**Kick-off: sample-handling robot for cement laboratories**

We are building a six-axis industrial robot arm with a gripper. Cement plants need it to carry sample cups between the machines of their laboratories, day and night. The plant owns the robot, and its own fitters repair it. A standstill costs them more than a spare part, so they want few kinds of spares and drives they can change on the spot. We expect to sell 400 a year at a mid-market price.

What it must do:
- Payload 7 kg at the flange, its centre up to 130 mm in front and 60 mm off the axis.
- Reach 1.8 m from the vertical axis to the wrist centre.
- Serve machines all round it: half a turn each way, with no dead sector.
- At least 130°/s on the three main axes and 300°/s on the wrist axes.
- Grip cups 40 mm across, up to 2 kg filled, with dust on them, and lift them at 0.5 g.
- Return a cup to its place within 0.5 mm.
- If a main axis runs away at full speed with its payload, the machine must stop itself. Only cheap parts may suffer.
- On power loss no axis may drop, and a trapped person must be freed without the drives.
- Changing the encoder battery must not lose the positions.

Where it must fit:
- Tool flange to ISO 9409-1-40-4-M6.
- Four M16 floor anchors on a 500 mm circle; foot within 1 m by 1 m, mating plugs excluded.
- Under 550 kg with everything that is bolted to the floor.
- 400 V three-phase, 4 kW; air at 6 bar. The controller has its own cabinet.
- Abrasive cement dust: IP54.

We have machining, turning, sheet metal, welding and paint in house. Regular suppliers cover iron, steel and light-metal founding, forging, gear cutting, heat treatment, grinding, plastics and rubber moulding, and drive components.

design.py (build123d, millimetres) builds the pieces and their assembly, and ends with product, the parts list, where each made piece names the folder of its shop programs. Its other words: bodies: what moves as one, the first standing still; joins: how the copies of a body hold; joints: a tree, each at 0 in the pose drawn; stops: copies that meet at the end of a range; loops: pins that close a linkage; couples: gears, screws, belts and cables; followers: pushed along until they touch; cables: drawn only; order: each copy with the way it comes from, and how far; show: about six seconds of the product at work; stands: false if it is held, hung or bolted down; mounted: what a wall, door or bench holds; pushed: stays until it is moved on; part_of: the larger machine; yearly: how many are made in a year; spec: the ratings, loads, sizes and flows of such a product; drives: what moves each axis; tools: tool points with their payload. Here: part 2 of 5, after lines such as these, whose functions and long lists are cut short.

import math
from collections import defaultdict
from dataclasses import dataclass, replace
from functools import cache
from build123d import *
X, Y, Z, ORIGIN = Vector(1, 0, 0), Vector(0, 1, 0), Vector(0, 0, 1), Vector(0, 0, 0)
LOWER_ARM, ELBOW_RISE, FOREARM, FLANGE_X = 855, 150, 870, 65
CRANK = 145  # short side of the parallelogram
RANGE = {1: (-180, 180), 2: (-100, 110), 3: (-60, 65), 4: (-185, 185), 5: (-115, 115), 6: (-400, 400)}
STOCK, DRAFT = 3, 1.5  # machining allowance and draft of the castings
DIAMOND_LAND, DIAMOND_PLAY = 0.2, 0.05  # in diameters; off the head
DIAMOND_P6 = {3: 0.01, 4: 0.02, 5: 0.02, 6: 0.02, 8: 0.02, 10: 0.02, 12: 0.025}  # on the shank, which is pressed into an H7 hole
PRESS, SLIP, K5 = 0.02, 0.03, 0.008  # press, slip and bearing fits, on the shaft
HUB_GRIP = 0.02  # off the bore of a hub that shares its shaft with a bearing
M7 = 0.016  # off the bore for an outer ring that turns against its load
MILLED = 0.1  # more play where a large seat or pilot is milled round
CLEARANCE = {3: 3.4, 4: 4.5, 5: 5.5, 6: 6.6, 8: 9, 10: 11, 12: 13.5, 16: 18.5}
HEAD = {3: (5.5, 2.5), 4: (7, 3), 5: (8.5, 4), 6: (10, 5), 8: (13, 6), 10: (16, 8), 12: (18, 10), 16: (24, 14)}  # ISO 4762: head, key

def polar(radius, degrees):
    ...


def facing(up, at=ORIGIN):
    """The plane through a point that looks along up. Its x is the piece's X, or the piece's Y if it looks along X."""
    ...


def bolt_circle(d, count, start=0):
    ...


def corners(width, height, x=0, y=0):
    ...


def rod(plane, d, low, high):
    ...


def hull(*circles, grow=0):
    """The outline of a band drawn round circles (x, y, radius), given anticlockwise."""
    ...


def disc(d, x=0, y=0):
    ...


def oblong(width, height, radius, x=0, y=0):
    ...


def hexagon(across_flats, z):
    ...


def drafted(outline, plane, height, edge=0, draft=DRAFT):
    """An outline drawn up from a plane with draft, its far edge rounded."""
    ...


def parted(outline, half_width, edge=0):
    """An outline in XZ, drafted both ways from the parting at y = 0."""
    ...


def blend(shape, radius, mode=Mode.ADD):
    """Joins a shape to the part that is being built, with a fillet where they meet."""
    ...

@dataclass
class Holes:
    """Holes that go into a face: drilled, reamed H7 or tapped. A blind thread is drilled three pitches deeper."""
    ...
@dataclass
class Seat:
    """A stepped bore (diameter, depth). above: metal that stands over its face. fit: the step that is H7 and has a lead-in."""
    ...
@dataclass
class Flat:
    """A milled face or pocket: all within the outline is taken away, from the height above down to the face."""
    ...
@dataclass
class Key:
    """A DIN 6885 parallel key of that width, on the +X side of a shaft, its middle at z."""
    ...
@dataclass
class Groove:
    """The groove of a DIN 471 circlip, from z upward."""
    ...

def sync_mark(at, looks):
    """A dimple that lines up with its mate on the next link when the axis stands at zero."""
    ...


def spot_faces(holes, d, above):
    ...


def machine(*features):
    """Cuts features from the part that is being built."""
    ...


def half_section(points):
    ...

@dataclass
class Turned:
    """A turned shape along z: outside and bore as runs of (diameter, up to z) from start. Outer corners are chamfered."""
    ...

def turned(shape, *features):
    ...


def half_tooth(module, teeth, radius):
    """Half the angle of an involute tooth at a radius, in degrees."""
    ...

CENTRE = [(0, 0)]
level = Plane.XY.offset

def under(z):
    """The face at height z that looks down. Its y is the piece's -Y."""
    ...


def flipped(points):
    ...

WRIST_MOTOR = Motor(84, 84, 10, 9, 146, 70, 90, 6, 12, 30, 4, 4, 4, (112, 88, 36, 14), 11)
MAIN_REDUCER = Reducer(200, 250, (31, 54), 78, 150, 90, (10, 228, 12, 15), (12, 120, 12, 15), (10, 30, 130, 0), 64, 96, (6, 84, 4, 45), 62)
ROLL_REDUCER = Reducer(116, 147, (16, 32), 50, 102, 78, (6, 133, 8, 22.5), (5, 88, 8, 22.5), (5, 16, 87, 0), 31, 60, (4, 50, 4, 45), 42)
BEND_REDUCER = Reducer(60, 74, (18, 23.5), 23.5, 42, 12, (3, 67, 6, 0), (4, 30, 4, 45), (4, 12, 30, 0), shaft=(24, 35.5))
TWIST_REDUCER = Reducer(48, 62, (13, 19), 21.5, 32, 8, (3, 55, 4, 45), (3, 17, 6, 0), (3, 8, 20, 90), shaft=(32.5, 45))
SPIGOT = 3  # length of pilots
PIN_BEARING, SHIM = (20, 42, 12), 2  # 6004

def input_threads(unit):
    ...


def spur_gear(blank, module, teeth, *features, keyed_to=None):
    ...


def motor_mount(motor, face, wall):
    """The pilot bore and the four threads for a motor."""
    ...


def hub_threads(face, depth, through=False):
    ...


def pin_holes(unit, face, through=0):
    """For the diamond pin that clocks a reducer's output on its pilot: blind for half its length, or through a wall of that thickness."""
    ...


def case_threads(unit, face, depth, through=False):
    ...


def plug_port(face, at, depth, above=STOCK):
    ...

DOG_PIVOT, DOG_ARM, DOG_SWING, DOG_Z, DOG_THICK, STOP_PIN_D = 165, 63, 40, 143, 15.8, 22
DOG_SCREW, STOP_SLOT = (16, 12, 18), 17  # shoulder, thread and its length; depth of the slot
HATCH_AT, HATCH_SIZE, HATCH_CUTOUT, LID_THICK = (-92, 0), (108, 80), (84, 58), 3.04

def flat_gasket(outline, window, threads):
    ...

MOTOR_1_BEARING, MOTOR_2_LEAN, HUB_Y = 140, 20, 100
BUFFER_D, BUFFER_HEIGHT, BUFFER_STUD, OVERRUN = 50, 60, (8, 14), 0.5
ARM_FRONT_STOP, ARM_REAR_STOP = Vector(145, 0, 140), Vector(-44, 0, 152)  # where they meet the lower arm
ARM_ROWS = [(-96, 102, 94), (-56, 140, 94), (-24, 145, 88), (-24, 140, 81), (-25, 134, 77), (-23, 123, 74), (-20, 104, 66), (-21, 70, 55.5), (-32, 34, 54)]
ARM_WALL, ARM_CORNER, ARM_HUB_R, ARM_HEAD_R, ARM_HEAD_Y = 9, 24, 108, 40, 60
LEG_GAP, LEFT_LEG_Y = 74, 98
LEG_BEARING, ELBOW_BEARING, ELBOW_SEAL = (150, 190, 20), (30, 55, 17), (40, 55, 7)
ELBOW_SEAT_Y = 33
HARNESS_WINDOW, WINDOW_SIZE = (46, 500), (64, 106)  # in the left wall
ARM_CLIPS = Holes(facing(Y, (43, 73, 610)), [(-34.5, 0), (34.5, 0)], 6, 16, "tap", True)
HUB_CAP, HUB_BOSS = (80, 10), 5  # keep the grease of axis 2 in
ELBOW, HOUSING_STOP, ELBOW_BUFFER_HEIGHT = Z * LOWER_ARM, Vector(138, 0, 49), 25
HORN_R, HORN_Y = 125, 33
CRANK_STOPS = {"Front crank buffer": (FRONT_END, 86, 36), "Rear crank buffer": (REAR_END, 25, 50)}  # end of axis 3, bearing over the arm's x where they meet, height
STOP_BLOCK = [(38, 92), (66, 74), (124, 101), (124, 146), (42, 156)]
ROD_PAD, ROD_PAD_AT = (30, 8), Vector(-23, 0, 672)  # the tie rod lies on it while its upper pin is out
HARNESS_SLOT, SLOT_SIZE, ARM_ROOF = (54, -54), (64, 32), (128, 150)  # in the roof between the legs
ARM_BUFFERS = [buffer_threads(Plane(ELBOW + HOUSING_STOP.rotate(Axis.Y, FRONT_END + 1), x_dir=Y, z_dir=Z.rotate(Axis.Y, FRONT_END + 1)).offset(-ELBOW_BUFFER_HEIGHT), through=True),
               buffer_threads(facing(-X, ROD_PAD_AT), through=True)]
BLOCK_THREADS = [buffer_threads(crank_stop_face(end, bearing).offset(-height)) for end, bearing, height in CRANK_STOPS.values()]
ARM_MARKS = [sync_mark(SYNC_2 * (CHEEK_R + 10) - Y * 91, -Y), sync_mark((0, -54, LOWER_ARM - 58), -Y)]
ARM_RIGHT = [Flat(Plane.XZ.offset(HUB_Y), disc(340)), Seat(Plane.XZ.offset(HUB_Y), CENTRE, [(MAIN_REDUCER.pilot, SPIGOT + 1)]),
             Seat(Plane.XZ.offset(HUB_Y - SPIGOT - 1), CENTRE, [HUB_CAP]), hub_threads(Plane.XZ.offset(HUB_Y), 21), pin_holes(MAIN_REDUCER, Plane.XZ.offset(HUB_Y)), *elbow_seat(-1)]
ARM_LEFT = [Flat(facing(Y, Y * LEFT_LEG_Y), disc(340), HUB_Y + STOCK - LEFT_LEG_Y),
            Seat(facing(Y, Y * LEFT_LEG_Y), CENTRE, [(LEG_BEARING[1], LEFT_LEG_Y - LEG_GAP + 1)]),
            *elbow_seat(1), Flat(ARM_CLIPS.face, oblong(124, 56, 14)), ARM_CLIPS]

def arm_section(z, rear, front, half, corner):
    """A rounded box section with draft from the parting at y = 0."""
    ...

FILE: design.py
def arm_sections(wall=0):
    step = LOWER_ARM / (len(ARM_ROWS) - 1)
    return [arm_section(k * step, rear + wall, front - wall, half - wall, ARM_CORNER - wall) for k, (rear, front, half) in enumerate(ARM_ROWS)]


@cache
def arm_skin():
    with BuildPart() as arm:
        loft(arm_sections())
        blend(parted(disc(2 * ARM_HUB_R).rotate(Axis.Z, -90), HUB_Y + STOCK), 5)
        blend(parted(disc(2 * ARM_HEAD_R).rotate(Axis.Z, 90).moved(Pos(Y=LOWER_ARM)), ARM_HEAD_Y + STOCK), 6)
        add([drafted(disc(d + 8), seat.face.offset(-12), 12, draft=15) for seat, d in zip(ARM_BUFFERS, (BUFFER_D, ROD_PAD[0]))])
        x, _, z = ARM_REAR_STOP
        add(parted(hull((x + 30, z - 24, 10), (x + 30, z + 28, 10), (x + 10, z + 16, 10), (x + 10, z - 24, 10), grow=2), LEFT_LEG_Y - 2, 4))  # heels for the rear buffers
        add(drafted(oblong(92, 24, 10), ARM_CLIPS.face.offset(-12), 12 + STOCK, draft=8))
    return arm.part


def stop_block():
    with BuildPart() as block:
        with BuildSketch(Plane.XZ.offset(-LEG_GAP - 4)):
            Polygon(*STOP_BLOCK, align=None)
        extrude(amount=LEG_GAP)
        for seat in BLOCK_THREADS:
            split(bisect_by=seat.face, keep=Keep.BOTTOM)
    return block.part


@cache
def arm_room():
    """The hollow of the arm, with the gap between its legs, the arch and the relief for the tie rod, and the ways of the harness."""
    roof, floor = ARM_ROOF
    with BuildPart() as room:
        loft(arm_sections(ARM_WALL))
        split(bisect_by=level(812), keep=Keep.BOTTOM)
        split(bisect_by=level(floor))
        add(drafted(oblong(84, 16, 7), ARM_CLIPS.face.offset(-16), 6, draft=20))  # keeps the wall even behind the clips' pad
        add(drafted(oblong(70, BUFFER_D + 18, 8, 25, HORN_Y), level(100), 60, draft=0.5))  # round the front buffer
        extrude(oblong(2 * LEG_GAP, 280, 16, 0, roof - 140).moved(Plane.YZ.location), 180, both=True)
        extrude(oblong(SLOT_SIZE[0] + 9, SLOT_SIZE[1] + 9, 19, *HARNESS_SLOT).moved(Pos(Z=roof)), 30, dir=-Z)
        extrude(oblong(*SLOT_SIZE, 15, *HARNESS_SLOT).moved(Pos(Z=roof - 5)), 40, dir=Z)
        add(stop_block(), mode=Mode.SUBTRACT)
        extrude(oblong(40, 62, 8, -53).moved(Pos(ELBOW)), 50, both=True)  # relief in the head
        add(rod(facing(-Y), 150, LEG_GAP - HUB_BOSS, HUB_Y), mode=Mode.SUBTRACT)
        extrude(oblong(100, 120, 36, 0, 136).moved(Plane.YZ.offset(-120).location), 130)
        add(drafted(oblong(*WINDOW_SIZE, 20), facing(Y, (HARNESS_WINDOW[0], 40, HARNESS_WINDOW[1])), 70))
        add([rod(facing(Y), LEG_BEARING[1] - 8, 0, HUB_Y + 20), rod(facing(-Y), 70, 0, HUB_Y + 20), rod(facing(Y, ELBOW), 42, -HUB_Y, HUB_Y)])
    return room.part


@cache
def arm_casting():
    return arm_skin() - arm_room()


def make_lower_arm():
    with BuildPart() as arm:
        add(arm_casting())
        machine(*ARM_RIGHT, *ARM_LEFT, *ARM_BUFFERS, *BLOCK_THREADS, *ARM_MARKS)
    return arm.part


ROD_EYE_R, ROD_FOOT_Y, ROD_HEAD_Y = 32, 20, 36  # half widths of the rod's lower and upper eye
ROD_ROWS = [(15, 16), (13, 16), (13, 16), (13, 17), (13, 22), (15, 32)]  # half thickness, half width
CLEVIS_GAP, CLEVIS_RIGHT, CLEVIS_LEFT = ROD_FOOT_Y + SHIM, 38, 44
EAR_INNER, EAR_OUTER = 66, 100
PIN_SHANK, PIN_HEAD, PIN_PLAY = 25, (30, 5), 0.5
ROD_BEARING, PRELOAD_SHIM = (20, 42, 16), 0.5  # 3004; the shims are chosen to preload the elbow
ROD_FLOAT = 0.3  # an eye's right seat is deeper than its bearing, so that the inner rings close on their spacer and not through the balls
CRANK_PIVOT = X * -CRANK
HORN, HORN_ROOT = [(30, 30, 30), (HORN_R + 21, 8, 8), (HORN_R + 18, 22, 8), (44, 52, 10)], 8  # circles behind its striking face, and the fillet at its root
PIN_SINK = 7  # keeps the crank pin's screw flush, beside the harness guard
CRANK_JOURNAL, JOURNAL_D = LEFT_LEG_Y - LEG_BEARING[2] - 1, LEG_BEARING[0] + 0.03  # m6
CRANK_LEFT = [
    Flat(facing(Y, Y * HUB_Y), disc(290)), Flat(facing(Y, Y * CRANK_JOURNAL), (disc(200) - disc(JOURNAL_D)).face(), HUB_Y - CRANK_JOURNAL),
    Seat(facing(Y, Y * HUB_Y), CENTRE, [(MAIN_REDUCER.pilot, SPIGOT + 1)]), hub_threads(facing(Y, Y * HUB_Y), 21), pin_holes(MAIN_REDUCER, facing(Y, Y * HUB_Y)),
    Seat(facing(Y, CRANK_PIVOT + Y * CLEVIS_LEFT), CENTRE, [(36, 0)], STOCK, fit=None),
    Holes(facing(Y, CRANK_PIVOT + Y * CLEVIS_LEFT), CENTRE, PIN_SHANK, CLEVIS_LEFT - CLEVIS_GAP + 3, "ream", True),
    Holes(facing(Y, CRANK_PIVOT + Y * CLEVIS_LEFT), CENTRE, PIN_BEARING[0], CLEVIS_LEFT + CLEVIS_RIGHT, "ream", True),
]
CRANK_RIGHT = [Flat(Plane.XZ.offset(CLEVIS_RIGHT), oblong(360, 220, 30, -65)), Seat(Plane.XZ.offset(CLEVIS_RIGHT), [(-CRANK, 0)], [(30, PIN_SINK)], fit=None)]
CRANK_GAP = [Flat(facing(-X, CRANK_PIVOT + X * (ROD_EYE_R + 4)), oblong(2 * CLEVIS_GAP, 150, 10), 68)]


def crank_cheek():
    """The left cheek's outline, with a horn for each end of axis 3."""
    with BuildSketch() as cheek:
        add(hull((0, 0, 81), (-CRANK, 0, 30)))
        for end, bearing, _ in CRANK_STOPS.values():
            side = 1 if end > 0 else -1
            add(hull(*[(x, side * y, r) for x, y, r in HORN[::side]]).rotate(Axis.Z, bearing + end))
            add(oblong(68, 40, HORN_ROOT + 1, HORN_R, -20 * side).rotate(Axis.Z, bearing + end), mode=Mode.SUBTRACT)  # room for the buffer to bulge
        offset(amount=HORN_ROOT)
        offset(amount=-HORN_ROOT)
    return cheek.face()


@cache
def crank_casting():
    with BuildPart() as crank:
        add(drafted(hull((0, 0, 44), (-CRANK, 0, 30)), Plane.XZ.offset(CLEVIS_GAP - 2), CLEVIS_RIGHT + STOCK + 2 - CLEVIS_GAP))
        add(parted(hull((0, 0, 36), (-62, 0, 12)), CLEVIS_GAP))
        add(drafted(crank_cheek(), Plane.XZ.offset(CLEVIS_GAP - 2), CLEVIS_LEFT + 4 - CLEVIS_GAP, 3).mirror(Plane.XZ))
        blend(drafted(disc(160), facing(Y, Y * CLEVIS_GAP), HUB_Y + STOCK - CLEVIS_GAP, draft=1), 6)
        add(drafted(disc(80), facing(-Y, Y * (HUB_Y + STOCK)), 66, 12, 5), mode=Mode.SUBTRACT)
    return crank.part


def make_crank():
    with BuildPart() as crank:
        add(crank_casting())
        machine(*CRANK_RIGHT, *CRANK_LEFT, *CRANK_GAP)
    return crank.part


def rod_eyes(side):
    faces = [(facing(Y * side, at + Y * side * half), half) for at, half in ((ORIGIN, ROD_FOOT_Y), (ELBOW, ROD_HEAD_Y))]
    depth = ROD_BEARING[2] + (ROD_FLOAT if side < 0 else 0)
    return [f for face, half in faces for f in (Flat(face, disc(2 * ROD_EYE_R + 24)), Seat(face, CENTRE, [(ROD_BEARING[1] - M7, depth), (37, half + 0.5)]))]


@cache
def rod_casting():
    step = LOWER_ARM / (len(ROD_ROWS) - 1)
    with BuildPart() as tie:
        loft([arm_section(k * step, -thick, thick, half, 8) for k, (thick, half) in enumerate(ROD_ROWS)])
        blend(parted(disc(2 * ROD_EYE_R), ROD_FOOT_Y + STOCK), 5)
        blend(parted(disc(2 * ROD_EYE_R, 0, LOWER_ARM), ROD_HEAD_Y + STOCK), 5)
    return tie.part


def make_tie_rod():
    with BuildPart() as tie:
        add(rod_casting())
        machine(*rod_eyes(-1), *rod_eyes(1))
    return tie.part


def rod_pin(left, eye, right):
    """A stepped pin and the thread in its end. The screw clamps rings and spacers between the step and the right cheek; the shank floats in the left one."""
    shape = Turned(PIN_PLAY - right, [(PIN_BEARING[0] + K5, eye), (PIN_SHANK, left + PIN_PLAY), (PIN_HEAD[0], left + PIN_HEAD[1])])
    return shape, Holes(under(shape.start), CENTRE, 8, 18, "tap")


def eye_spacer(eye):
    """Lies between the two inner rings of an eye, whose bore keeps it in line for the pin."""
    half = eye - ROD_BEARING[2]
    return Turned(-half, [(26, 1 - half), (36, half - 1), (26, half)], [(PIN_BEARING[0] + 0.1, half)])


CRANK_PIN, ELBOW_PIN = rod_pin(CLEVIS_LEFT, ROD_FOOT_Y, CLEVIS_RIGHT - PIN_SINK), rod_pin(EAR_OUTER, ROD_HEAD_Y, EAR_OUTER)
FOOT_SPACER, HEAD_SPACER = eye_spacer(ROD_FOOT_Y), eye_spacer(ROD_HEAD_Y)
ROD_SPACER = Turned(ROD_HEAD_Y, [(26, EAR_INNER)], [(PIN_BEARING[0] + 0.1, EAR_INNER)])
TRUNNION_FLANGE = 8
TRUNNION = Turned(ELBOW_SEAT_Y - 1, [(ELBOW_BEARING[0] + K5, ELBOW_SEAT_Y + ELBOW_BEARING[2] + PRELOAD_SHIM), (ELBOW_SEAL[0] - SLIP, EAR_OUTER), (72, EAR_OUTER + TRUNNION_FLANGE)], chamfer=1)
TRUNNION_BOLTS = bolt_circle(56, 4, 45)
TRUNNION_HOLES = Holes(level(EAR_OUTER), TRUNNION_BOLTS, 6, 0).passing(TRUNNION_FLANGE)


def make_crank_pin():
    return turned(*CRANK_PIN)


def make_elbow_pin():
    return turned(*ELBOW_PIN)


def make_rod_spacer():
    return turned(ROD_SPACER)


def make_foot_spacer():
    return turned(FOOT_SPACER)


def make_head_spacer():
    return turned(HEAD_SPACER)


def make_trunnion():
    return turned(TRUNNION, TRUNNION_HOLES)


# ---------------------------------------------------------------- Elbow housing
# x runs along axis 4, from the point above the elbow.
ROLL_MODULE, ROLL_PINION_TEETH, ROLL_WHEEL_TEETH, ROLL_WIDTH = 1.5, 42, 98, 12
MOTOR_OFFSET, MOTOR_DROOP = ROLL_MODULE * (ROLL_PINION_TEETH + ROLL_WHEEL_TEETH) / 2, 12
LOBE_Y, LOBE_Z, _ = polar(MOTOR_OFFSET, -MOTOR_DROOP)
MOTOR_SEAT = {4: Vector(86, -LOBE_Y, LOBE_Z), 5: Vector(58, LOBE_Y, LOBE_Z), 6: Vector(25, 0, 0)}
HOUSING_REAR, DRUM_FRONT, NOSE_X, ROLL_FACE = 105, 168, 425, 196
DRUM_RISE, DRUM_R, LOBE_R = 12, 113, 57
DRUM_ROWS = [(HOUSING_REAR - STOCK, 0, LOBE_Y), (DRUM_FRONT + 2, 0, LOBE_Y), (198, -28, 62)]  # x, growth, spread of the lobes
NOSE_ROWS = [(160, 100), (205, 99), (250, 90), (300, 79), (350, 73), (NOSE_X + STOCK, 72)]  # x, radius
NOSE_BEARING, NOSE_SEAL = (100, 125, 13), (100, 125, 12)
NOSE_SEAT = NOSE_BEARING[2] + NOSE_SEAL[2] + 2
VALVE_PAD = facing(Z, (335, 0, 104))
NOSE_CLIP = facing(Y, (385, 78, 0))
BOX_AT, BOX_SIZE, BOX_WALL = (-84, -146), (72, 108, 52), 6  # junction box on the right ear
EAR = [(-CRANK, -ELBOW_RISE, 30), (0, -ELBOW_RISE, 50), (135, -134, 32), (0, -ELBOW_RISE, 50)]
EAR_ROOT = [(142, -132, 31), (228, -46, 14), (146, -50, 35)]


def behind(x, y=0, z=0):
    """The face at x that looks to the rear. Its x is the piece's Y and its y the piece's -Z."""
    return facing(-X, (x, y, z))


def drum_outline(grow=0, spread=LOBE_Y):
    return hull((0, DRUM_RISE, DRUM_R), (-spread, LOBE_Z, LOBE_R), (0, DRUM_RISE, DRUM_R), (spread, LOBE_Z, LOBE_R), grow=grow)


def ear_face(side, x=0, z=-ELBOW_RISE):
    return facing(Y * side, (x, side * EAR_OUTER, z))


def ear_features(side):
    return [Flat(ear_face(side), oblong(280, 130, 12, -62)), Seat(ear_face(side), CENTRE, [(ELBOW_SEAL[0], EAR_OUTER - EAR_INNER + 3)]), Holes(ear_face(side), TRUNNION_BOLTS, 6, 14, "tap")]


ROLL_SEAT = behind(ROLL_FACE - ROLL_REDUCER.flange_z[0])
DRUM_THREADS = Holes(behind(HOUSING_REAR), [(side * y, -z) for side in (1, -1) for y, z in ((38, 109), (110, 43.5), (30, -88))], 6, 14, "tap")
DRUM_DOWELS = [(80, 80), (-80, 80)]
BOX_THREADS = Holes(ear_face(-1, *BOX_AT), [(0, 16), (0, -24)], 6, 14, "tap")
VALVE_THREADS = Holes(VALVE_PAD, [(-32, 0), (32, 0)], 5, 12, "tap")
HOUSING_BACK = [
    Flat(behind(HOUSING_REAR), drum_outline(2).rotate(Axis.Z, 180)),
    Seat(ROLL_SEAT, CENTRE, [(ROLL_REDUCER.flange + 3, 0), (ROLL_REDUCER.body + MILLED, 22)], STOCK, fit=1), case_threads(ROLL_REDUCER, ROLL_SEAT, 16),
    DRUM_THREADS, Holes(behind(HOUSING_REAR), flipped(DRUM_DOWELS), 8, 12, "ream"),
    Flat(behind(-CRANK + 24, 0, -ELBOW_RISE), oblong(2 * EAR_INNER, 110, 10), 56),
]
HOUSING_FRONT = [Flat(facing(X, X * NOSE_X), disc(270)), Seat(facing(X, X * NOSE_X), CENTRE, [(NOSE_BEARING[1], NOSE_SEAT)])]
HOUSING_RIGHT = [*ear_features(-1), BOX_THREADS]
EAR_CLIPS = Holes(ear_face(1, -80), [(0, -24), (0, 21)], 6, 11, "tap")
HOUSING_LEFT = [*ear_features(1), EAR_CLIPS, Flat(NOSE_CLIP, disc(46)), Holes(NOSE_CLIP, CENTRE, 6, 11, "tap")]
EAR_HOLES = [Holes(ear_face(1, -CRANK).offset(y - EAR_OUTER), CENTRE, d, EAR_OUTER - EAR_INNER, "ream", True) for d, y in ((PIN_SHANK, EAR_OUTER), (PIN_BEARING[0], -EAR_INNER))]
HOUSING_MARKS = [sync_mark((0, -EAR_INNER - 6, -ELBOW_RISE - EAR[1][2]), -Z), sync_mark((NOSE_X - 5, 0, NOSE_ROWS[-1][1]), Z)]
HOUSING_TOP = [Flat(VALVE_PAD, oblong(116, 70, 12)), VALVE_THREADS]


@cache
def housing_skin():
    ear = drafted(hull(*EAR), Plane.XZ.offset(EAR_INNER - 2), EAR_OUTER - EAR_INNER + 2 + STOCK, 5)
    root = drafted(hull(*EAR_ROOT), Plane.XZ.offset(EAR_INNER - 3), EAR_OUTER - EAR_INNER + 2, 8)
    with BuildPart() as housing:
        loft([drum_outline(grow, spread).moved(Plane.YZ.offset(x).location) for x, grow, spread in DRUM_ROWS], ruled=True)
        with BuildSketch():
            with BuildLine():
                Spline(NOSE_ROWS)
                Polyline(NOSE_ROWS[-1], (NOSE_ROWS[-1][0], 0), (NOSE_ROWS[0][0], 0), NOSE_ROWS[0])
            make_face()
        revolve(axis=Axis.X)
        add([ear, ear.mirror(Plane.XZ)])
        add([root, root.mirror(Plane.XZ)])
        blend(drafted(oblong(100, 52, 14), VALVE_PAD.offset(-40), 40 + STOCK, draft=6), 8)
        add(drafted(disc(32), NOSE_CLIP.offset(-14), 14 + STOCK, draft=6))
    return housing.part


@cache
def housing_room():
    """The gear room and the bore for the forearm, run out at both ends."""
    floor = ROLL_SEAT.origin.X - STOCK
    bore = [(floor - 20, 79), (floor, 77), (floor, 55), (floor + 26, 55), (floor + 34, 84), (250, 79), (300, 68), (350, 58), (NOSE_X + 50, 58)]
    with BuildPart() as room:
        extrude(drum_outline(-17).moved(Plane.YZ.offset(HOUSING_REAR - 20).location), DRUM_FRONT - HOUSING_REAR + 18)
        fillet(room.faces().sort_by(Axis.X)[-1].edges(), 5)
        with BuildSketch():
            Polygon((bore[0][0], 0), (bore[-1][0], 0), *bore[::-1], align=None)
        revolve(axis=Axis.X)
    return room.part


@cache
def housing_casting():
    return housing_skin() - [housing_room(), rod(facing(Y, Z * -ELBOW_RISE), 32, -2 * EAR_OUTER, 2 * EAR_OUTER)]


def make_elbow_housing():
    with BuildPart() as housing:
        add(housing_casting())
        machine(*HOUSING_BACK, *HOUSING_FRONT, *HOUSING_RIGHT, *HOUSING_LEFT, *HOUSING_TOP, *EAR_HOLES, *HOUSING_MARKS)
    return housing.part


DRUM_HOLES = DRUM_THREADS.passing(13)
# Housing and cover make one oil bath for the gears of axes 4 and 5
BEND_TEETH, BEND_IDLER_TEETH, BEND_BEARING = 33, 37, (12, 28, 8)  # pinion and wheel; idler, on two 6001
GEAR_ROOM_X, BEND_GEAR_X, CLAMP_X, CLAMP_Y = MOTOR_SEAT[5].X + 9, 100, 48, 10.5
BEND_IDLER_X = BEND_GEAR_X - 2 * BEND_BEARING[2] - SHIM
STUD_BOSS, BEND_PILOT = facing(X, (BEND_IDLER_X - SHIM, LOBE_Y / 2, LOBE_Z / 2)), 6
THREAD_BOSS = (15, 8, 12)  # shuts a thread of motor 4 or 5 off from the oil: diameter, its root in front of the motor's face, height
COUPLING_PORT = plug_port(level(51), [(CLAMP_X, CLAMP_Y)], 22, 7)  # fills the bath, and reaches the coupling's clamp screw
DRAIN_PORT = plug_port(behind(MOTOR_SEAT[4].X), [(0, 74)], HOUSING_REAR - MOTOR_SEAT[4].X)
MOTOR_COVER_FRONT = [Flat(facing(X, X * HOUSING_REAR), oblong(460, 380, 30)), Holes(facing(X, X * HOUSING_REAR), DRUM_DOWELS, 8, 9, "ream"),
                     Flat(STUD_BOSS, disc(36)), Seat(STUD_BOSS, CENTRE, [(BEND_BEARING[0], BEND_PILOT)]), Holes(STUD_BOSS.offset(-BEND_PILOT), CENTRE, 6, 12.5, "tap")]
MOTOR_COVER_BACK = [
    Flat(behind(*MOTOR_SEAT[6]), disc(140)), Flat(behind(*MOTOR_SEAT[5]), oblong(126, 150, 10, 19)), Flat(behind(*MOTOR_SEAT[4]), oblong(116, 90, 10, -14)),
    *[f for axis, wall in ((6, 50), (5, 16), (4, 20)) for f in motor_mount(WRIST_MOTOR, behind(*MOTOR_SEAT[axis]), wall)],
    spot_faces(DRUM_HOLES, 13, 10), DRUM_HOLES, *DRAIN_PORT,
]


@cache
def motor_cover_casting():
    sole = behind(HOUSING_REAR + STOCK)
    heights = {axis: HOUSING_REAR + 2 * STOCK - seat.X for axis, seat in MOTOR_SEAT.items()}
    with BuildPart() as cover:
        add(drafted(drum_outline().rotate(Axis.Z, 180), sole, heights[4] - 1, 7))
        blend(drafted(hull((0, 0, 58), (LOBE_Y, -LOBE_Z, 55)), sole, heights[5], 2), 3)
        add(drafted(disc(113), sole, heights[6], 2))
        add(drafted(hull((0, 0, 37), (LOBE_Y, -LOBE_Z, 37)), sole, HOUSING_REAR + STOCK - GEAR_ROOM_X, 4), mode=Mode.SUBTRACT)
        add(drafted(disc(26), STUD_BOSS.offset(-15), 15 + STOCK, draft=5))
        add(drafted(hull((0, -DRUM_RISE - 22, 72), (0, 0, 62)), sole, 13, 4, 3), mode=Mode.SUBTRACT)
        d, root, height = THREAD_BOSS
        blend([drafted(disc(d, p.X, p.Y), facing(X, MOTOR_SEAT[axis]).offset(root), height, draft=3) for axis in (4, 5) for p in WRIST_MOTOR.bolts], 2)
        add([rod(facing(X, seat), 54, -2 * STOCK, HOUSING_REAR) for seat in MOTOR_SEAT.values()], mode=Mode.SUBTRACT)
    return cover.part


def make_motor_cover():
    with BuildPart() as cover:
        add(motor_cover_casting())
        machine(*MOTOR_COVER_FRONT, *MOTOR_COVER_BACK, *COUPLING_PORT)
    return cover.part


BOX_OUTLINE = oblong(*BOX_SIZE[:2], 9)
LID_THREADS = Holes(level(BOX_SIZE[2]), corners(BOX_SIZE[0] - 14, BOX_SIZE[1] - 14), 4, 10, "tap")
BOX_SOCKETS = Holes(facing(X, (BOX_SIZE[0] / 2, 0, 31)), [(22, 0), (-22, 0)], 20, BOX_WALL + 1, "tap", True, fine=True)
BOX_GLAND = Holes(facing(-X, (-BOX_SIZE[0] / 2, 22, 34)), CENTRE, 20, BOX_WALL + 1, "tap", True, fine=True)
BOX_INSIDE = [Flat(level(4), oblong(BOX_SIZE[0] - 2 * BOX_WALL, BOX_SIZE[1] - 2 * BOX_WALL, 16), BOX_SIZE[2] - 4), replace(BOX_THREADS, face=Plane.XY).passing(4), LID_THREADS]


def make_junction_box():
    with BuildPart() as box:
        extrude(BOX_OUTLINE, BOX_SIZE[2])
        machine(*BOX_INSIDE, BOX_SOCKETS, BOX_GLAND)
    return box.part


def make_junction_gasket():
    return flat_gasket(BOX_OUTLINE, BOX_INSIDE[0].outline, LID_THREADS)


def make_junction_lid():
    with BuildPart() as lid:
        extrude(BOX_OUTLINE, LID_THICK)
        machine(replace(LID_THREADS, face=Plane.XY).passing(LID_THICK))
    return lid.part


# ---------------------------------------------------------------- Forearm and drive shafts (z along axis 4)
WRIST_REAR, CROSS_X = -112, -64.5  # from the wrist centre
TUBE_END, TUBE_D, TUBE_BORE = FOREARM + WRIST_REAR, 96, 76.2
APEX = FOREARM + CROSS_X
SMALL_BEARING, SHAFT_BEARING, TAIL_BEARING, INNER_BEARING = (8, 16, 5), (25, 42, 9), (25, 37, 7), (12, 21, 5)  # 688, 6905, 6805, 6801, all sealed
STEADY_BEARING, STEADY_Z = (12.7, 19.05, 3.97), 435  # R1212 halves the inner shaft's span, which then whirls above 8000 rpm
WRIST_SEAL, WHEEL_SEAL, TAIL_SEAL = (28, 42, 7), (28, 35, 4), (12, 21, 4)  # keep oil and grease out of the forearm
MITRE_BACK, DRIVE_MITRE_BACK, MITRE_SPIGOT = 22, 29, (20, 16)  # from the apex
ROLL_GEAR_X, ROLL_PILOT = ROLL_FACE - ROLL_REDUCER.input_face, 40
SHAFT_TAIL, TAIL_D = 84, 10  # drive shafts
TAIL_FLOAT = 2  # room before the 6805 in the roll wheel, so that only the 6905 sets the outer shaft along its axis


def wrist_pinion(teeth, front):
    """The blank of a pinion whose mate's front face lies that far from the motor's flange."""
    return Turned(-front - 1, [(ROLL_MODULE * (teeth + 2), ROLL_WIDTH + 1 - front), (26, -WRIST_MOTOR.shoulder)], [(18, -WRIST_MOTOR.shaft_length - 1), (WRIST_MOTOR.shaft, -WRIST_MOTOR.shoulder)])


ROLL_PINION, BEND_PINION = wrist_pinion(ROLL_PINION_TEETH, ROLL_GEAR_X - MOTOR_SEAT[4].X), wrist_pinion(BEND_TEETH, BEND_GEAR_X - MOTOR_SEAT[5].X)
ROLL_WHEEL_TOP = ROLL_REDUCER.input_face + ROLL_WIDTH
ROLL_WHEEL = Turned(ROLL_REDUCER.input_face - SPIGOT, [(ROLL_PILOT - SLIP, ROLL_REDUCER.input_face), (ROLL_MODULE * (ROLL_WHEEL_TEETH + 2), ROLL_WHEEL_TOP)],
                    [(WHEEL_SEAL[1], ROLL_WHEEL_TOP - TAIL_BEARING[2] - TAIL_FLOAT), (TAIL_BEARING[1], ROLL_WHEEL_TOP)])
ROLL_WHEEL_HOLES = input_threads(ROLL_REDUCER).passing(ROLL_WIDTH)
TAIL_SHOULDER = ROLL_GEAR_X - ROLL_WIDTH + TAIL_BEARING[2]
TAIL_SEAT = TAIL_SHOULDER - TAIL_BEARING[2]
BEND_WHEEL = Turned(BEND_GEAR_X - ROLL_WIDTH - 1, [(ROLL_MODULE * (BEND_TEETH + 2), BEND_GEAR_X + 1), (32, TAIL_SEAT)], [(TAIL_BEARING[0] + K5, TAIL_SEAT)])

BEND_IDLER = Turned(BEND_IDLER_X, [(40, BEND_GEAR_X - ROLL_WIDTH), (ROLL_MODULE * (BEND_IDLER_TEETH + 2), BEND_GEAR_X)],
                    [(BEND_BEARING[1] - M7, BEND_IDLER_X + BEND_BEARING[2]), (25, BEND_GEAR_X - BEND_BEARING[2]), (BEND_BEARING[1] - M7, BEND_GEAR_X)])
BEND_STUD = Turned(STUD_BOSS.origin.X - BEND_PILOT + 0.5, [(BEND_BEARING[0] + K5, BEND_GEAR_X), (16.5, BEND_GEAR_X + 3)], [(CLEARANCE[6], BEND_GEAR_X + 3)])
TUBE = Turned(ROLL_FACE, [(99, NOSE_X - NOSE_SEAT - 4), (NOSE_BEARING[0] + K5, NOSE_X + 30), (TUBE_D, TUBE_END)],
              [(ROLL_REDUCER.pilot, ROLL_FACE + 6), (TUBE_BORE, TUBE_END - 6), (ROLL_REDUCER.pilot, TUBE_END)])
WRIST_BOLT_R = 43.5
WRIST_BOLTS = [polar(WRIST_BOLT_R, middle + step) for middle in (90, 270) for step in (-16, 0, 16)]
WRIST_DOWELS = Holes(level(TUBE_END), [polar(WRIST_BOLT_R, 45)], 5, 8, "ream", pointed=True)
TUBE_CLIP = facing(-X, (1.5 - TUBE_D / 2, 0, 670))
TUBE_ENDS = [Holes(under(ROLL_FACE), bolt_circle(*ROLL_REDUCER.hub_bolts[1:]), 5, 10, "tap"), Holes(level(TUBE_END), WRIST_BOLTS, 5, 12, "tap"),
             replace(pin_holes(ROLL_REDUCER, under(ROLL_FACE)), pointed=True), WRIST_DOWELS]
TUBE_MARK = sync_mark((0, NOSE_BEARING[0] / 2, NOSE_X + 5), Y)
TUBE_SIDE = [Flat(TUBE_CLIP, oblong(60, 22, 7), 1.5), Holes(TUBE_CLIP, CENTRE, 6, 9, "tap", True)]
INNER_SEAT = SHAFT_TAIL + TAIL_SEAL[2] + 0.5
OUTER_END = APEX - DRIVE_MITRE_BACK
# The three lands under the lip seals are induction-hardened to 52 HRC, plunge-ground without lead and left bright
SHAFT_TUBE, WHEEL_LAND, WRIST_LAND = 28.575, TAIL_SHOULDER + 12, OUTER_END - 25
OUTER_SHAFT = Turned(SHAFT_TAIL, [(TAIL_BEARING[0] + K5, TAIL_SHOULDER), (WHEEL_SEAL[0], WHEEL_LAND), (SHAFT_TUBE, WRIST_LAND), (WRIST_SEAL[0], OUTER_END - SHAFT_BEARING[2]), (SHAFT_BEARING[0] + K5, OUTER_END)],
                     [(INNER_BEARING[1], INNER_SEAT + INNER_BEARING[2]), (STEADY_BEARING[1], OUTER_END - MITRE_SPIGOT[1] - 1), (MITRE_SPIGOT[0], OUTER_END)], 0.3,
                     cones=((WHEEL_SEAL[0], TAIL_SHOULDER, 0.75), (SHAFT_TUBE, WHEEL_LAND, 0.25)))
INNER_SHAFT = Turned(SHAFT_TAIL - 14, [(TAIL_D, SHAFT_TAIL - 1), (INNER_BEARING[0] + K5, INNER_SEAT + INNER_BEARING[2]), (STEADY_BEARING[0] - 0.05, OUTER_END - MITRE_SPIGOT[1] - 1),
                                       (10.5, APEX - MITRE_BACK - SMALL_BEARING[2]), (SMALL_BEARING[0] + K5, APEX - 10)], chamfer=0.3, cones=((INNER_BEARING[0] + K5, SHAFT_TAIL - 1, 0.6),))
OUTER_KEY, OUTER_GROOVE = Key(3, 10, TAIL_BEARING[0], BEND_GEAR_X - 0.5), Groove(23.9, 1.3, BEND_WHEEL.start - 1.3)
INNER_KEY = replace(OUTER_KEY, shaft=TAIL_D, z=SHAFT_TAIL - 7.5)
MITRE_PIN_Z = 41.5  # from the apex
SHAFT_PIN_HOLE = Holes(facing(X, (WRIST_SEAL[0] / 2, 0, APEX - MITRE_PIN_Z)), CENTRE, 3, 5, through=True)
MITRE_PIN_HOLE = Holes(facing(X, (MITRE_SPIGOT[0] / 2, 0, MITRE_PIN_Z)), CENTRE, 3, 4, through=True)


def make_roll_pinion():
    return spur_gear(ROLL_PINION, ROLL_MODULE, ROLL_PINION_TEETH, keyed_to=WRIST_MOTOR)


def make_roll_wheel():
    return spur_gear(ROLL_WHEEL, ROLL_MODULE, ROLL_WHEEL_TEETH, ROLL_WHEEL_HOLES)


def make_bend_pinion():
    return spur_gear(BEND_PINION, ROLL_MODULE, BEND_TEETH, keyed_to=WRIST_MOTOR)


def make_bend_idler():
    return spur_gear(BEND_IDLER, ROLL_MODULE, BEND_IDLER_TEETH)


def make_bend_wheel():
    return spur_gear(BEND_WHEEL, ROLL_MODULE, BEND_TEETH, keyed_to=OUTER_KEY)


def make_bend_stud():
    return turned(BEND_STUD)


def make_forearm_tube():
    return turned(TUBE, *TUBE_ENDS, *TUBE_SIDE, TUBE_MARK)


def make_outer_shaft():
    return turned(OUTER_SHAFT, SHAFT_PIN_HOLE, OUTER_KEY.seat, OUTER_GROOVE)


def make_inner_shaft():
    return turned(INNER_SHAFT, INNER_KEY.seat)


# ---------------------------------------------------------------- Wrist (origin at its centre, y along axis 5)
FORK_GAP, FORK_FACE, FORK_FLOOR, TILT_R, TILT_NOSE, BEND_FACE, TWIST_FACE = 33, 46, 40, 31, 36, 22, 55
FORK_ROWS = [(0, 57, 45), (26, 54, 42), (FORK_FACE + 2, 46, 34)]  # y, radius about axis 5, radius about the cross shafts
SLEEVE_D, FORK_BEARING = 40, (40, 52, 7)
SLEEVE_BORE = SLEEVE_D + K5 - 2 * PRESS
WRIST_BOLT_SEAT = -72
# A 698 bearing on an eccentric presses on the back of each belt, and takes up 1.7 mm of its length
ROLLER, ROLLER_AT, ROLLER_Z, THROW = (8, 19, 6), Vector(25, 15.3), 2.2, 1.3  # from the cross shaft
LID_HEIGHT, LID_EDGE, LID_SEAT = 14, 10, 4
LID_OUTLINE = hull((0, 0, 46), (CROSS_X, 0, 34))
LID_BOLTS = [(36, 21), (36, -21), (-22, 38), (-22, -38), (-88, 18), (-88, -18)]
MITRE_MODULE, SMALL_MITRE_TEETH, LARGE_MITRE_TEETH = 1.5, 16, 24  # stub teeth
MITRE_ADDENDUM, MITRE_DEDENDUM = 0.8 * MITRE_MODULE, MITRE_MODULE
MITRE_FRONT = {SMALL_MITRE_TEETH: 8.6, LARGE_MITRE_TEETH: 14.2}
CIRCLIP_GROOVE = (44.5, 1.85)  # DIN 472, 42 mm


def fork_face(side, x=0):
    return facing(Y * side, (x, side * FORK_FACE, 0))


def fork_side(side):
    recess = FORK_FACE - FORK_FLOOR
    features = [Flat(fork_face(side), oblong(280, 220, 30, -20), 6), Seat(fork_face(side, CROSS_X), CENTRE, [(SLEEVE_D + 6, recess), (SLEEVE_BORE, FORK_FACE + 0.5)], fit=1),
                Holes(fork_face(side), LID_BOLTS, 3, 7, "tap"), Holes(fork_face(side, CROSS_X), [ROLLER_AT - X * THROW], 3, 9, "tap")]
    if side < 0:
        return features + [Seat(fork_face(side), CENTRE, [(FORK_BEARING[1], FORK_FACE - FORK_GAP + 1)])]
    return features + [Seat(fork_face(side), CENTRE, [(BEND_REDUCER.flange + 1, recess), (BEND_REDUCER.body, FORK_FACE - FORK_GAP + 1)], fit=1),
                       case_threads(BEND_REDUCER, fork_face(side).offset(-recess), FORK_FLOOR - FORK_GAP, through=True)]


FORK_TAIL = behind(WRIST_REAR - SPIGOT)
FORK_SHOULDER = CROSS_X - DRIVE_MITRE_BACK
FORK_GROOVE = behind(FORK_SHOULDER - SHAFT_BEARING[2])
FORK_HOLES = Holes(facing(X, X * WRIST_REAR), WRIST_BOLTS, 5, 0).passing(WRIST_BOLT_SEAT - WRIST_REAR)
FORK_BACK = [Flat(FORK_TAIL, disc(230)), Flat(behind(WRIST_REAR), (disc(130) - disc(ROLL_REDUCER.pilot - SLIP - MILLED)).face(), SPIGOT),
             Seat(FORK_TAIL, CENTRE, [(SHAFT_BEARING[1], FORK_SHOULDER - FORK_TAIL.origin.X), (39, CROSS_X - 6 - FORK_TAIL.origin.X)]), replace(FORK_HOLES, face=behind(WRIST_REAR))]
FORK_DOWELS = replace(WRIST_DOWELS, face=behind(WRIST_REAR), at=flipped(WRIST_DOWELS.at), depth=9)
FORK_FRONT = [spot_faces(FORK_HOLES, 10, 19)]
# Each mitre room has a grease inlet and an outlet opposite, shut by sealed set screws
FORK_PORTS = [Holes(Plane(X * -70, x_dir=X, z_dir=Z.rotate(Axis.X, angle)).offset(50.5), CENTRE, 6, 30, "tap", True) for angle in (32, 212)]
FORK_MARK = sync_mark((0, -37, -50.5), (-Z).rotate(Axis.X, -21))


@cache
def fork_skin():
    rows = [(-y, *radii) for y, *radii in FORK_ROWS[:0:-1]] + FORK_ROWS
    with BuildPart() as fork:
        loft([hull((0, 0, r), (CROSS_X, 0, s)).moved(Plane.XZ.offset(y).location) for y, r, s in rows])
        add(drafted(disc(102), facing(X, X * (WRIST_REAR - SPIGOT - STOCK)), 76, 8, 0.5))
    return fork.part


def fork_gap():
    """The gap in which the tilt body swings, with a roof-shaped floor."""
    swing = math.radians(RANGE[5][1] - 90)
    ridge, reach = -(FORK_GAP + 0.5) / math.cos(swing), 80
    heel = ridge - reach * math.tan(swing)
    with BuildPart() as gap:
        with BuildSketch(Plane.XZ):
            Polygon((ridge, 0), (heel, -reach), (reach, -reach), (reach, reach), (heel, reach), align=None)
        extrude(amount=FORK_GAP, both=True)
    return gap.part


@cache
def fork_casting():
    return fork_skin() - [fork_gap(), rod(fork_face(1, CROSS_X), 33, -110, 10), rod(behind(CROSS_X), 32, 0, 70)]


def make_wrist_fork():
    with BuildPart() as fork:
        add(fork_casting())
        machine(*fork_side(1), *fork_side(-1), *FORK_BACK, *FORK_FRONT, *FORK_PORTS, FORK_DOWELS, FORK_MARK)
        add(rod(FORK_GROOVE, CIRCLIP_GROOVE[0], 0, CIRCLIP_GROOVE[1]), mode=Mode.SUBTRACT)
    return fork.part


LID_ROOM = LID_HEIGHT - 2
LID_POCKET = Flat(under(LID_ROOM), hull((0, 0, 23), (CROSS_X, 0, 19), (CROSS_X + ROLLER_AT.X, -ROLLER_AT.Y, 12.5)), LID_ROOM)  # its rim shuts the bearing sleeve in
LID_HOLES = Holes(Plane.XY, LID_BOLTS, 3, 0).passing(LID_SEAT)
LID_SINKS = spot_faces(LID_HOLES, 12, LID_HEIGHT - LID_SEAT)


def make_wrist_cover():
    with BuildPart() as cover:
        extrude(LID_OUTLINE, LID_HEIGHT)
        fillet(cover.faces().sort_by(Axis.Z)[-1].edges(), LID_EDGE)
        machine(LID_POCKET, LID_SINKS, LID_HOLES)
    return cover.part


TILT_WALL = 6  # tilt body
TILT_FACE = facing(X, X * TILT_NOSE)
TILT_HOLES = Holes(facing(-Y, Y * BEND_FACE), bolt_circle(*BEND_REDUCER.hub_bolts[1:]), 4, 0).passing(TILT_WALL)
SLEEVE_THREAD = Holes(level(TILT_R), [(0, -(TILT_R + MITRE_BACK) / 2)], 4, 12, "tap", True)
TILT_RIGHT = [Seat(Plane.XZ.offset(TILT_R), CENTRE, [(SLEEVE_BORE, TILT_R + BEND_FACE - TILT_WALL)])]
TILT_LEFT = [Flat(facing(Y, Y * BEND_FACE), oblong(100, 110, 10, TILT_R - 50), TILT_R - BEND_FACE), Seat(facing(Y, Y * BEND_FACE), CENTRE, [(BEND_REDUCER.pilot, TILT_WALL + 0.5)]),
             replace(TILT_HOLES, face=facing(Y, Y * BEND_FACE)), pin_holes(BEND_REDUCER, facing(Y, Y * BEND_FACE), TILT_WALL)]
TILT_PORTS = [Holes(facing(Z * side, (4, 0, side * TILT_R)), CENTRE, 6, 13, "tap", True) for side in (1, -1)]
TILT_MARKS = [sync_mark((0, 4 - TILT_R, -TILT_R), -Z), sync_mark((TILT_NOSE - 5, 0, -TILT_R), -Z)]
TILT_FRONT = [Flat(TILT_FACE.offset(-14), (disc(116) - disc(2 * TILT_R - 0.4)).face(), 14), Seat(TILT_FACE, CENTRE, [(TWIST_REDUCER.body, SPIGOT), (28, 24)]),
              case_threads(TWIST_REDUCER, TILT_FACE, 7)]


def tilt_outline():
    with BuildSketch() as side:
        Circle(TILT_R)
        Rectangle(TILT_NOSE, 2 * TILT_R, align=(Align.MIN, Align.CENTER))
    return side.face()


def make_tilt_body():
    with BuildPart() as tilt:
        extrude(tilt_outline().moved(Plane.XZ.location), TILT_R, both=True)
        machine(*TILT_RIGHT, *TILT_LEFT, *TILT_FRONT, SLEEVE_THREAD, *TILT_PORTS, *TILT_MARKS)
    return tilt.part


SLEEVE = Turned(MITRE_BACK, [(SLEEVE_D + K5, FORK_FLOOR), (SLEEVE_D + 4, FORK_FACE - 0.2)],
                [(SMALL_BEARING[1], MITRE_BACK + SMALL_BEARING[2]), (14, FORK_FACE - SMALL_BEARING[2]), (SMALL_BEARING[1], FORK_FACE - 0.2)], 0.3)
CROSS_D, PULLEY_WIDTH = SMALL_BEARING[0] + 0.01, 9.4  # the shaft is m5
CROSS_SHAFT = Turned(14.5, [(CROSS_D, FORK_FACE + 11.5)], chamfer=0.3)
CROSS_KEY, CROSS_GROOVE = Key(2, 8, SMALL_BEARING[0], FORK_FACE + PULLEY_WIDTH / 2), Groove(7.6, 0.9, FORK_FACE + PULLEY_WIDTH)
# The eccentric's hexagon stands above roller and belt: an 11 mm spanner holds it while the screw sunk in it is tightened
ECCENTRIC_AF, ECCENTRIC_NECK, ECCENTRIC_TOP, ROLLER_SPACER = 11, ROLLER_Z + ROLLER[2] + 0.3, LID_ROOM - 0.5, 2
ECCENTRIC = Turned(0, [(ROLLER[0] + K5, ROLLER_Z + ROLLER[2]), (10.5, ECCENTRIC_NECK), (12.4, ECCENTRIC_TOP)], chamfer=0.3)
ECCENTRIC_HOLE = Holes(Plane.XY, [(-THROW, 0)], 3, 0).passing(ECCENTRIC_NECK)
ECCENTRIC_SINK = spot_faces(ECCENTRIC_HOLE, 6.2, ECCENTRIC_TOP - ECCENTRIC_NECK)
ECCENTRIC_HEXAGON = Flat(level(ECCENTRIC_NECK - 0.1), (disc(44) - hexagon(ECCENTRIC_AF, 0)).face(), ECCENTRIC_TOP - ECCENTRIC_NECK + 0.1)
# Hub and bore of each mitre gear, from the apex
SMALL_MITRE = (SMALL_MITRE_TEETH, [(14, MITRE_BACK - 1), (10.5, MITRE_BACK)], [(SMALL_BEARING[0] - HUB_GRIP, MITRE_BACK)])
# The mitre on reducer 6 slides on by hand, over a key and with removable retaining compound, so that no press force passes the unit's bearings
INPUT_MITRE = (SMALL_MITRE_TEETH, [(14, MITRE_BACK)], [(SMALL_BEARING[0], MITRE_BACK)])
INPUT_KEY = replace(CROSS_KEY, z=TWIST_REDUCER.shaft[0] + 6)
LARGE_MITRE = (LARGE_MITRE_TEETH, [(30, MITRE_BACK - 0.6), (10.5, MITRE_BACK)], [(SMALL_BEARING[0] - HUB_GRIP, MITRE_BACK)])
DRIVE_MITRE = (LARGE_MITRE_TEETH, [(30, DRIVE_MITRE_BACK), (MITRE_SPIGOT[0] + PRESS, DRIVE_MITRE_BACK + MITRE_SPIGOT[1])],
               [(SMALL_BEARING[1], MITRE_BACK + SMALL_BEARING[2]), (13.5, DRIVE_MITRE_BACK + MITRE_SPIGOT[1])])


def mitre_point(teeth, height, across=0):
    """A point on the heel of a mitre gear, that high over the pitch cone."""
    pitch = MITRE_MODULE * teeth / 2
    return Vector(pitch + height / math.sqrt(2), across, pitch - height / math.sqrt(2))


# Tooth gaps are ruled from the apex for an end mill, in place of generated flanks
def mitre_flank(teeth):
    """Three points on one flank of a tooth gap at the heel, from the root up."""
    virtual = teeth * math.sqrt(2)
    pitch = MITRE_MODULE * virtual / 2
    heights = (-MITRE_DEDENDUM, 0, MITRE_ADDENDUM + 0.2)
    return [mitre_point(teeth, h, (pitch + h) * math.tan(math.radians(180 / virtual - half_tooth(MITRE_MODULE, virtual, pitch + h))) + 0.02) for h in heights]


def mitre_blank(teeth, hub, bore):
    front, tip, heel = MITRE_FRONT[teeth], mitre_point(teeth, MITRE_ADDENDUM), mitre_point(teeth, -MITRE_DEDENDUM - 1)
    body = Turned(front, [(2 * tip.X, heel.Z), *hub], bore, 0.3).points()
    return [(tip.X * front / tip.Z, front), (tip.X, tip.Z), *body[2:]]


def mitre_gear(teeth, hub, bore, *features):
    """A straight mitre gear with its apex at the origin. A gap lies along +X."""
    left = mitre_flank(teeth)
    right = [Vector(p.X, -p.Y, p.Z) for p in left]
    ends = [Wire([Edge.make_three_point_arc(*[p * f for p in left]), Edge.make_line(left[2] * f, right[2] * f),
                  Edge.make_three_point_arc(*[p * f for p in right[::-1]]), Edge.make_line(right[0] * f, left[0] * f)]) for f in (0.55, 1.25)]
    with BuildPart() as gear:
        revolve(half_section(mitre_blank(teeth, hub, bore)), Axis.Z)
        with PolarLocations(0, teeth):
            add(Solid.make_loft(ends, ruled=True), mode=Mode.SUBTRACT)
        machine(*features)
    return gear.part


def make_small_mitre_gear():
    return mitre_gear(*SMALL_MITRE)


def make_input_mitre_gear():
    with BuildPart() as gear:
        add(mitre_gear(*INPUT_MITRE))
        Box(INPUT_KEY.keyway_top, INPUT_KEY.key, MITRE_BACK, align=(Align.MIN, Align.CENTER, Align.MIN), mode=Mode.SUBTRACT)
    return gear.part


def make_large_mitre_gear():
    return mitre_gear(*LARGE_MITRE)


def make_drive_mitre_gear():
    return mitre_gear(*DRIVE_MITRE, MITRE_PIN_HOLE)


def make_bearing_sleeve():
    return turned(SLEEVE)


def make_cross_shaft():
    return turned(CROSS_SHAFT, CROSS_KEY.seat, CROSS_GROOVE)


def make_eccentric():
    return turned(ECCENTRIC, ECCENTRIC_HOLE, ECCENTRIC_SINK, ECCENTRIC_HEXAGON)


# ---------------------------------------------------------------- Tool flange and gripper (z along axis 6)
TOOL_D, TOOL_PILOT, TOOL_CIRCLE, FLANGE_WEB = 50, 25, 40, 3.5  # ISO 9409-1-40-4-M6
TOOL_FLANGE = Turned(TWIST_FACE, [(TOOL_D, FLANGE_X)], [(TWIST_REDUCER.pilot, TWIST_FACE + FLANGE_WEB), (TOOL_PILOT, FLANGE_X)])
TOOL_THREADS = Holes(level(FLANGE_X), bolt_circle(TOOL_CIRCLE, 4, 45), 6, FLANGE_X - TWIST_FACE, "tap", True)
TOOL_DOWEL = Holes(level(FLANGE_X), [(0, TOOL_CIRCLE / 2)], 6, FLANGE_X - TWIST_FACE, "ream", True)
FLANGE_HOLES = Holes(level(TWIST_FACE), bolt_circle(*TWIST_REDUCER.hub_bolts[1:]), 3, 0).passing(FLANGE_WEB)
FLANGE_PINS = pin_holes(TWIST_REDUCER, Plane(Z * TWIST_FACE, x_dir=-X, z_dir=-Z), FLANGE_WEB)
FLANGE_MARK = sync_mark((0, -TOOL_D / 2, TWIST_FACE + 4), -Y)
STEM_DISC, PLATE_Z, PLATE_THICK, STEM_TENON = 8, 150, 15, 16
GRIPPER_Z, GRIPPER_SIZE = PLATE_Z + PLATE_THICK, (76, 44, 78)
JAW_Z, JAW_X, JAW_SIZE, JAW_STROKE = GRIPPER_Z + GRIPPER_SIZE[2], 19, (10, 16, 26), 7
TOOL_STEM = Turned(FLANGE_X - SPIGOT, [(TOOL_PILOT - SLIP, FLANGE_X), (56, FLANGE_X + STEM_DISC), (20, PLATE_Z), (STEM_TENON + 2 * PRESS, GRIPPER_Z - 0.5)])
STEM_HOLES = [TOOL_THREADS.passing(STEM_DISC), replace(TOOL_DOWEL, face=level(FLANGE_X + STEM_DISC), depth=STEM_DISC)]
TENON_Z = PLATE_Z + PLATE_THICK / 2  # cross pin
STEM_PIN_HOLE, PLATE_PIN_HOLE = [Holes(facing(Y, (0, width / 2, TENON_Z)), CENTRE, 6, width, through=True) for width in (STEM_TENON + 0.2, GRIPPER_SIZE[1])]
GRIPPER_THREADS = Holes(under(GRIPPER_Z), corners(60, 26), 5, 12, "tap")
PLATE_OUTLINE = oblong(*GRIPPER_SIZE[:2], 5)
PLATE_HOLES = [GRIPPER_THREADS.passing(PLATE_THICK), Holes(under(PLATE_Z), CENTRE, STEM_TENON, PLATE_THICK, "ream", True)]
FINGER_X, FINGER_THICK, FINGER_LENGTH = JAW_X + JAW_SIZE[0] / 2, 10, 92
VEE_Z, VEE_HALF, VEE_DEPTH, FINGER_PAD = FINGER_LENGTH - 22, 18, 5, (15, JAW_SIZE[1], 2)  # a rubber pad is bonded to each flank
JAW_THREADS = Holes(facing(X, (FINGER_X, 0, JAW_Z)), [(0, 9), (0, 20)], 4, JAW_SIZE[0], "tap", True)
FINGER_HOLES = JAW_THREADS.passing(FINGER_THICK)


def make_tool_flange():
    return turned(TOOL_FLANGE, TOOL_THREADS, TOOL_DOWEL, FLANGE_HOLES, FLANGE_PINS, FLANGE_MARK)


def make_tool_stem():
    return turned(TOOL_STEM, *STEM_HOLES, STEM_PIN_HOLE)


def make_gripper_plate():
    with BuildPart() as plate:
        extrude(PLATE_OUTLINE.moved(Pos(Z=PLATE_Z)), PLATE_THICK)
        machine(*PLATE_HOLES, PLATE_PIN_HOLE)
    return plate.part


def finger_outline():
    """A finger with a vee for a 40 mm sample cup, which passes between the open tips."""
    with BuildSketch() as side:
        with Locations((FINGER_X, JAW_Z)):
            Polygon((0, 2), (FINGER_THICK, 2), (FINGER_THICK, FINGER_LENGTH - 8), (4, FINGER_LENGTH), (0, FINGER_LENGTH),
                    (0, VEE_Z + VEE_HALF), (VEE_DEPTH, VEE_Z), (0, VEE_Z - VEE_HALF), align=None)
        fillet(side.vertices().filter_by(lambda v: round(v.Y - JAW_Z) == VEE_Z), 8)
    return side.face()


def make_finger():
    with BuildPart() as finger:
        extrude(finger_outline().moved(Plane.XZ.location), JAW_SIZE[1] / 2, both=True)
        machine(FINGER_HOLES)
    return finger.part


def vee_flank(side):
    """The middle of a pad's seat, looking at the cup."""
    along = Vector(-VEE_DEPTH, 0, side * VEE_HALF).normalized()
    return Plane(Vector(FINGER_X + VEE_DEPTH, 0, JAW_Z + VEE_Z) + along * (2.5 + FINGER_PAD[0] / 2), x_dir=along, z_dir=along.cross(Y) * side)


def make_finger_pad():
    with BuildPart() as pad:
        with BuildSketch():
            RectangleRounded(*FINGER_PAD[:2], 1.5)
        extrude(amount=FINGER_PAD[2])
    return pad.part


# ---------------------------------------------------------------- Bought pieces
def sleeve(bore, outside, low, high, chamfer=0):
    return turned(Turned(low, [(outside, high)], [(bore, high)], chamfer))


@cache
def make_screw(size, length):
    head, key = HEAD[size]
    with BuildPart() as screw:
        revolve(Turned(-length, [(size, 0), (head, size)], chamfer=size / 14).section(), Axis.Z)
        extrude(hexagon(key, 0.45 * size), size, dir=Z, mode=Mode.SUBTRACT)
    return screw.part


def make_button_screw():
    """ISO 7380, M8 x 16."""
    with BuildPart() as screw:
        with BuildSketch(Plane.XZ):
            with BuildLine():
                Polyline((2.9, 4.4), (0, 4.4), (0, -16), (3.4, -16), (4, -15.4), (4, 0), (7, 0), (7, 0.7))
                RadiusArc((7, 0.7), (2.9, 4.4), -8)
            make_face()
        revolve(axis=Axis.Z)
        extrude(hexagon(5, 1.6), 4, dir=Z, mode=Mode.SUBTRACT)
    return screw.part


def make_shoulder_screw():
    with BuildPart() as screw:
        shoulder, thread, length = DOG_SCREW
        revolve(Turned(-length, [(thread, 0), (shoulder - 2 * SLIP, DOG_THICK + 0.2), (24, DOG_THICK + 11)], chamfer=0.3).section(), Axis.Z)
        extrude(hexagon(8, DOG_THICK + 5), 7, dir=Z, mode=Mode.SUBTRACT)
    return screw.part


SET_SCREW_LENGTH = 6


def make_set_screw(size):
    with BuildPart() as screw:
        revolve(Turned(-SET_SCREW_LENGTH, [(size, 0)]).section(), Axis.Z)
        extrude(hexagon(size / 2, -2.3), 3, dir=Z, mode=Mode.SUBTRACT)
    return screw.part


def make_spring_pin(d, length):
    with BuildPart() as pin:
        add(sleeve(0.6 * d, d, -length, 0, 0.2))
        Box(0.1 * d, d, 2 * length, align=(Align.CENTER, Align.MIN, Align.CENTER), mode=Mode.SUBTRACT)
    return pin.part


def make_dowel(d, length):
    return turned(Turned(0, [(d, length)], chamfer=d / 12))


def make_diamond_pin(d, length):
    """The round shank is pressed in. The head is relieved along x, and bears on two lands along y."""
    land, flank, shank = DIAMOND_LAND * d, 0.4 * d, 0.45 * length
    with BuildPart() as pin:
        revolve(Turned(0, [(d + DIAMOND_P6[d], shank), (d - DIAMOND_PLAY, length)], chamfer=d / 12).section(), Axis.Z)
        with BuildSketch(level(shank)):
            Circle(d)
            Polygon((flank, 0), (land / 2, d / 2), (-land / 2, d / 2), (-flank, 0), (-land / 2, -d / 2), (land / 2, -d / 2), align=None, mode=Mode.SUBTRACT)
        extrude(amount=length, mode=Mode.SUBTRACT)
    return pin.part


def make_key(key):
    with BuildPart() as piece:
        extrude(key.seat.outline, key.key, dir=Z)
    return piece.part


def make_shaft_clip(groove, outside):
    with BuildPart() as clip:
        add(sleeve(groove.d, outside, groove.z + 0.1, groove.z + groove.width))
        with Locations((-outside / 2, 0, groove.z)):
            Box(outside, 0.15 * groove.d, 6, mode=Mode.SUBTRACT)
    return clip.part


def make_buffer(d, height):
    return turned(Turned(-BUFFER_STUD[1], [(BUFFER_STUD[0], 0), (d, height)], chamfer=1))


def make_grease_plug():
    with BuildPart() as plug:
        revolve(Turned(-10, [(12, 0), (17, 3)]).section(), Axis.Z)
        extrude(hexagon(6, -4), 8, dir=Z, mode=Mode.SUBTRACT)
    return plug.part


def make_inner_ring(bore, outside, width):
    return sleeve(bore, bore + 0.32 * (outside - bore), 0, width, 0.2)


def make_outer_ring(bore, outside, width):
    """The outer ring of a ball bearing, with its balls and seals."""
    inner, lip = [(bore + f * (outside - bore)) / 2 + 0.03 for f in (0.32, 0.72)]
    with BuildPart() as ring:
        revolve(half_section([(inner, 0.3), (lip, 0.3), (lip, 0), (outside / 2, 0), (outside / 2, width), (lip, width), (lip, width - 0.3), (inner, width - 0.3)]), Axis.Z)
    return ring.part


def make_taper_cup():
    with BuildPart() as cup:
        revolve(half_section([(22.05, 0), (ELBOW_BEARING[1] / 2, 0), (ELBOW_BEARING[1] / 2, 13), (25.75, 13)]), Axis.Z)
    return cup.part


def make_taper_cone():
    bore, _, width = ELBOW_BEARING
    with BuildPart() as cone:
        revolve(half_section([(bore / 2, 0), (22, 0), (25.7, 13), (21, width), (bore / 2, width)]), Axis.Z)
    return cone.part


def make_lip_seal(bore, outside, width):
    """Its open side, which faces the lubricant, lies on z = 0."""
    r, s = bore / 2, outside / 2
    wall = min(2, (s - r) / 3.5)
    with BuildPart() as seal:
        revolve(half_section([(s, 0), (s, width), (r + 0.75 * wall, width), (r, 0.4 * width), (r, 0.3 * width), (r + 1.25 * wall, 0.5),
                              (r + 1.5 * wall, width - wall), (s - wall, width - wall), (s - wall, 0)]), Axis.Z)
    return seal.part


def make_end_cap(d, height):
    with BuildPart() as cap:
        revolve(Turned(-height, [(d, 0)], chamfer=1).section(), Axis.Z)
        machine(Holes(under(-height), CENTRE, d - 6, height - 2.5))
    return cap.part


O_RING_Z, O_RING_CORD, O_RING_GROOVE = 18, 3, (3.5, 2.4)


def make_o_ring():
    with BuildPart() as ring:
        Torus((MAIN_REDUCER.body - O_RING_GROOVE[1]) / 2, O_RING_CORD / 2)
    return ring.part


def cap_threads(motor):
    return Holes(level(motor.length), corners(0.56 * motor.body, 0.56 * motor.body), 4, 9, "tap")


def cap_holes(motor):
    return cap_threads(motor).passing(motor.cap[2] - 4)
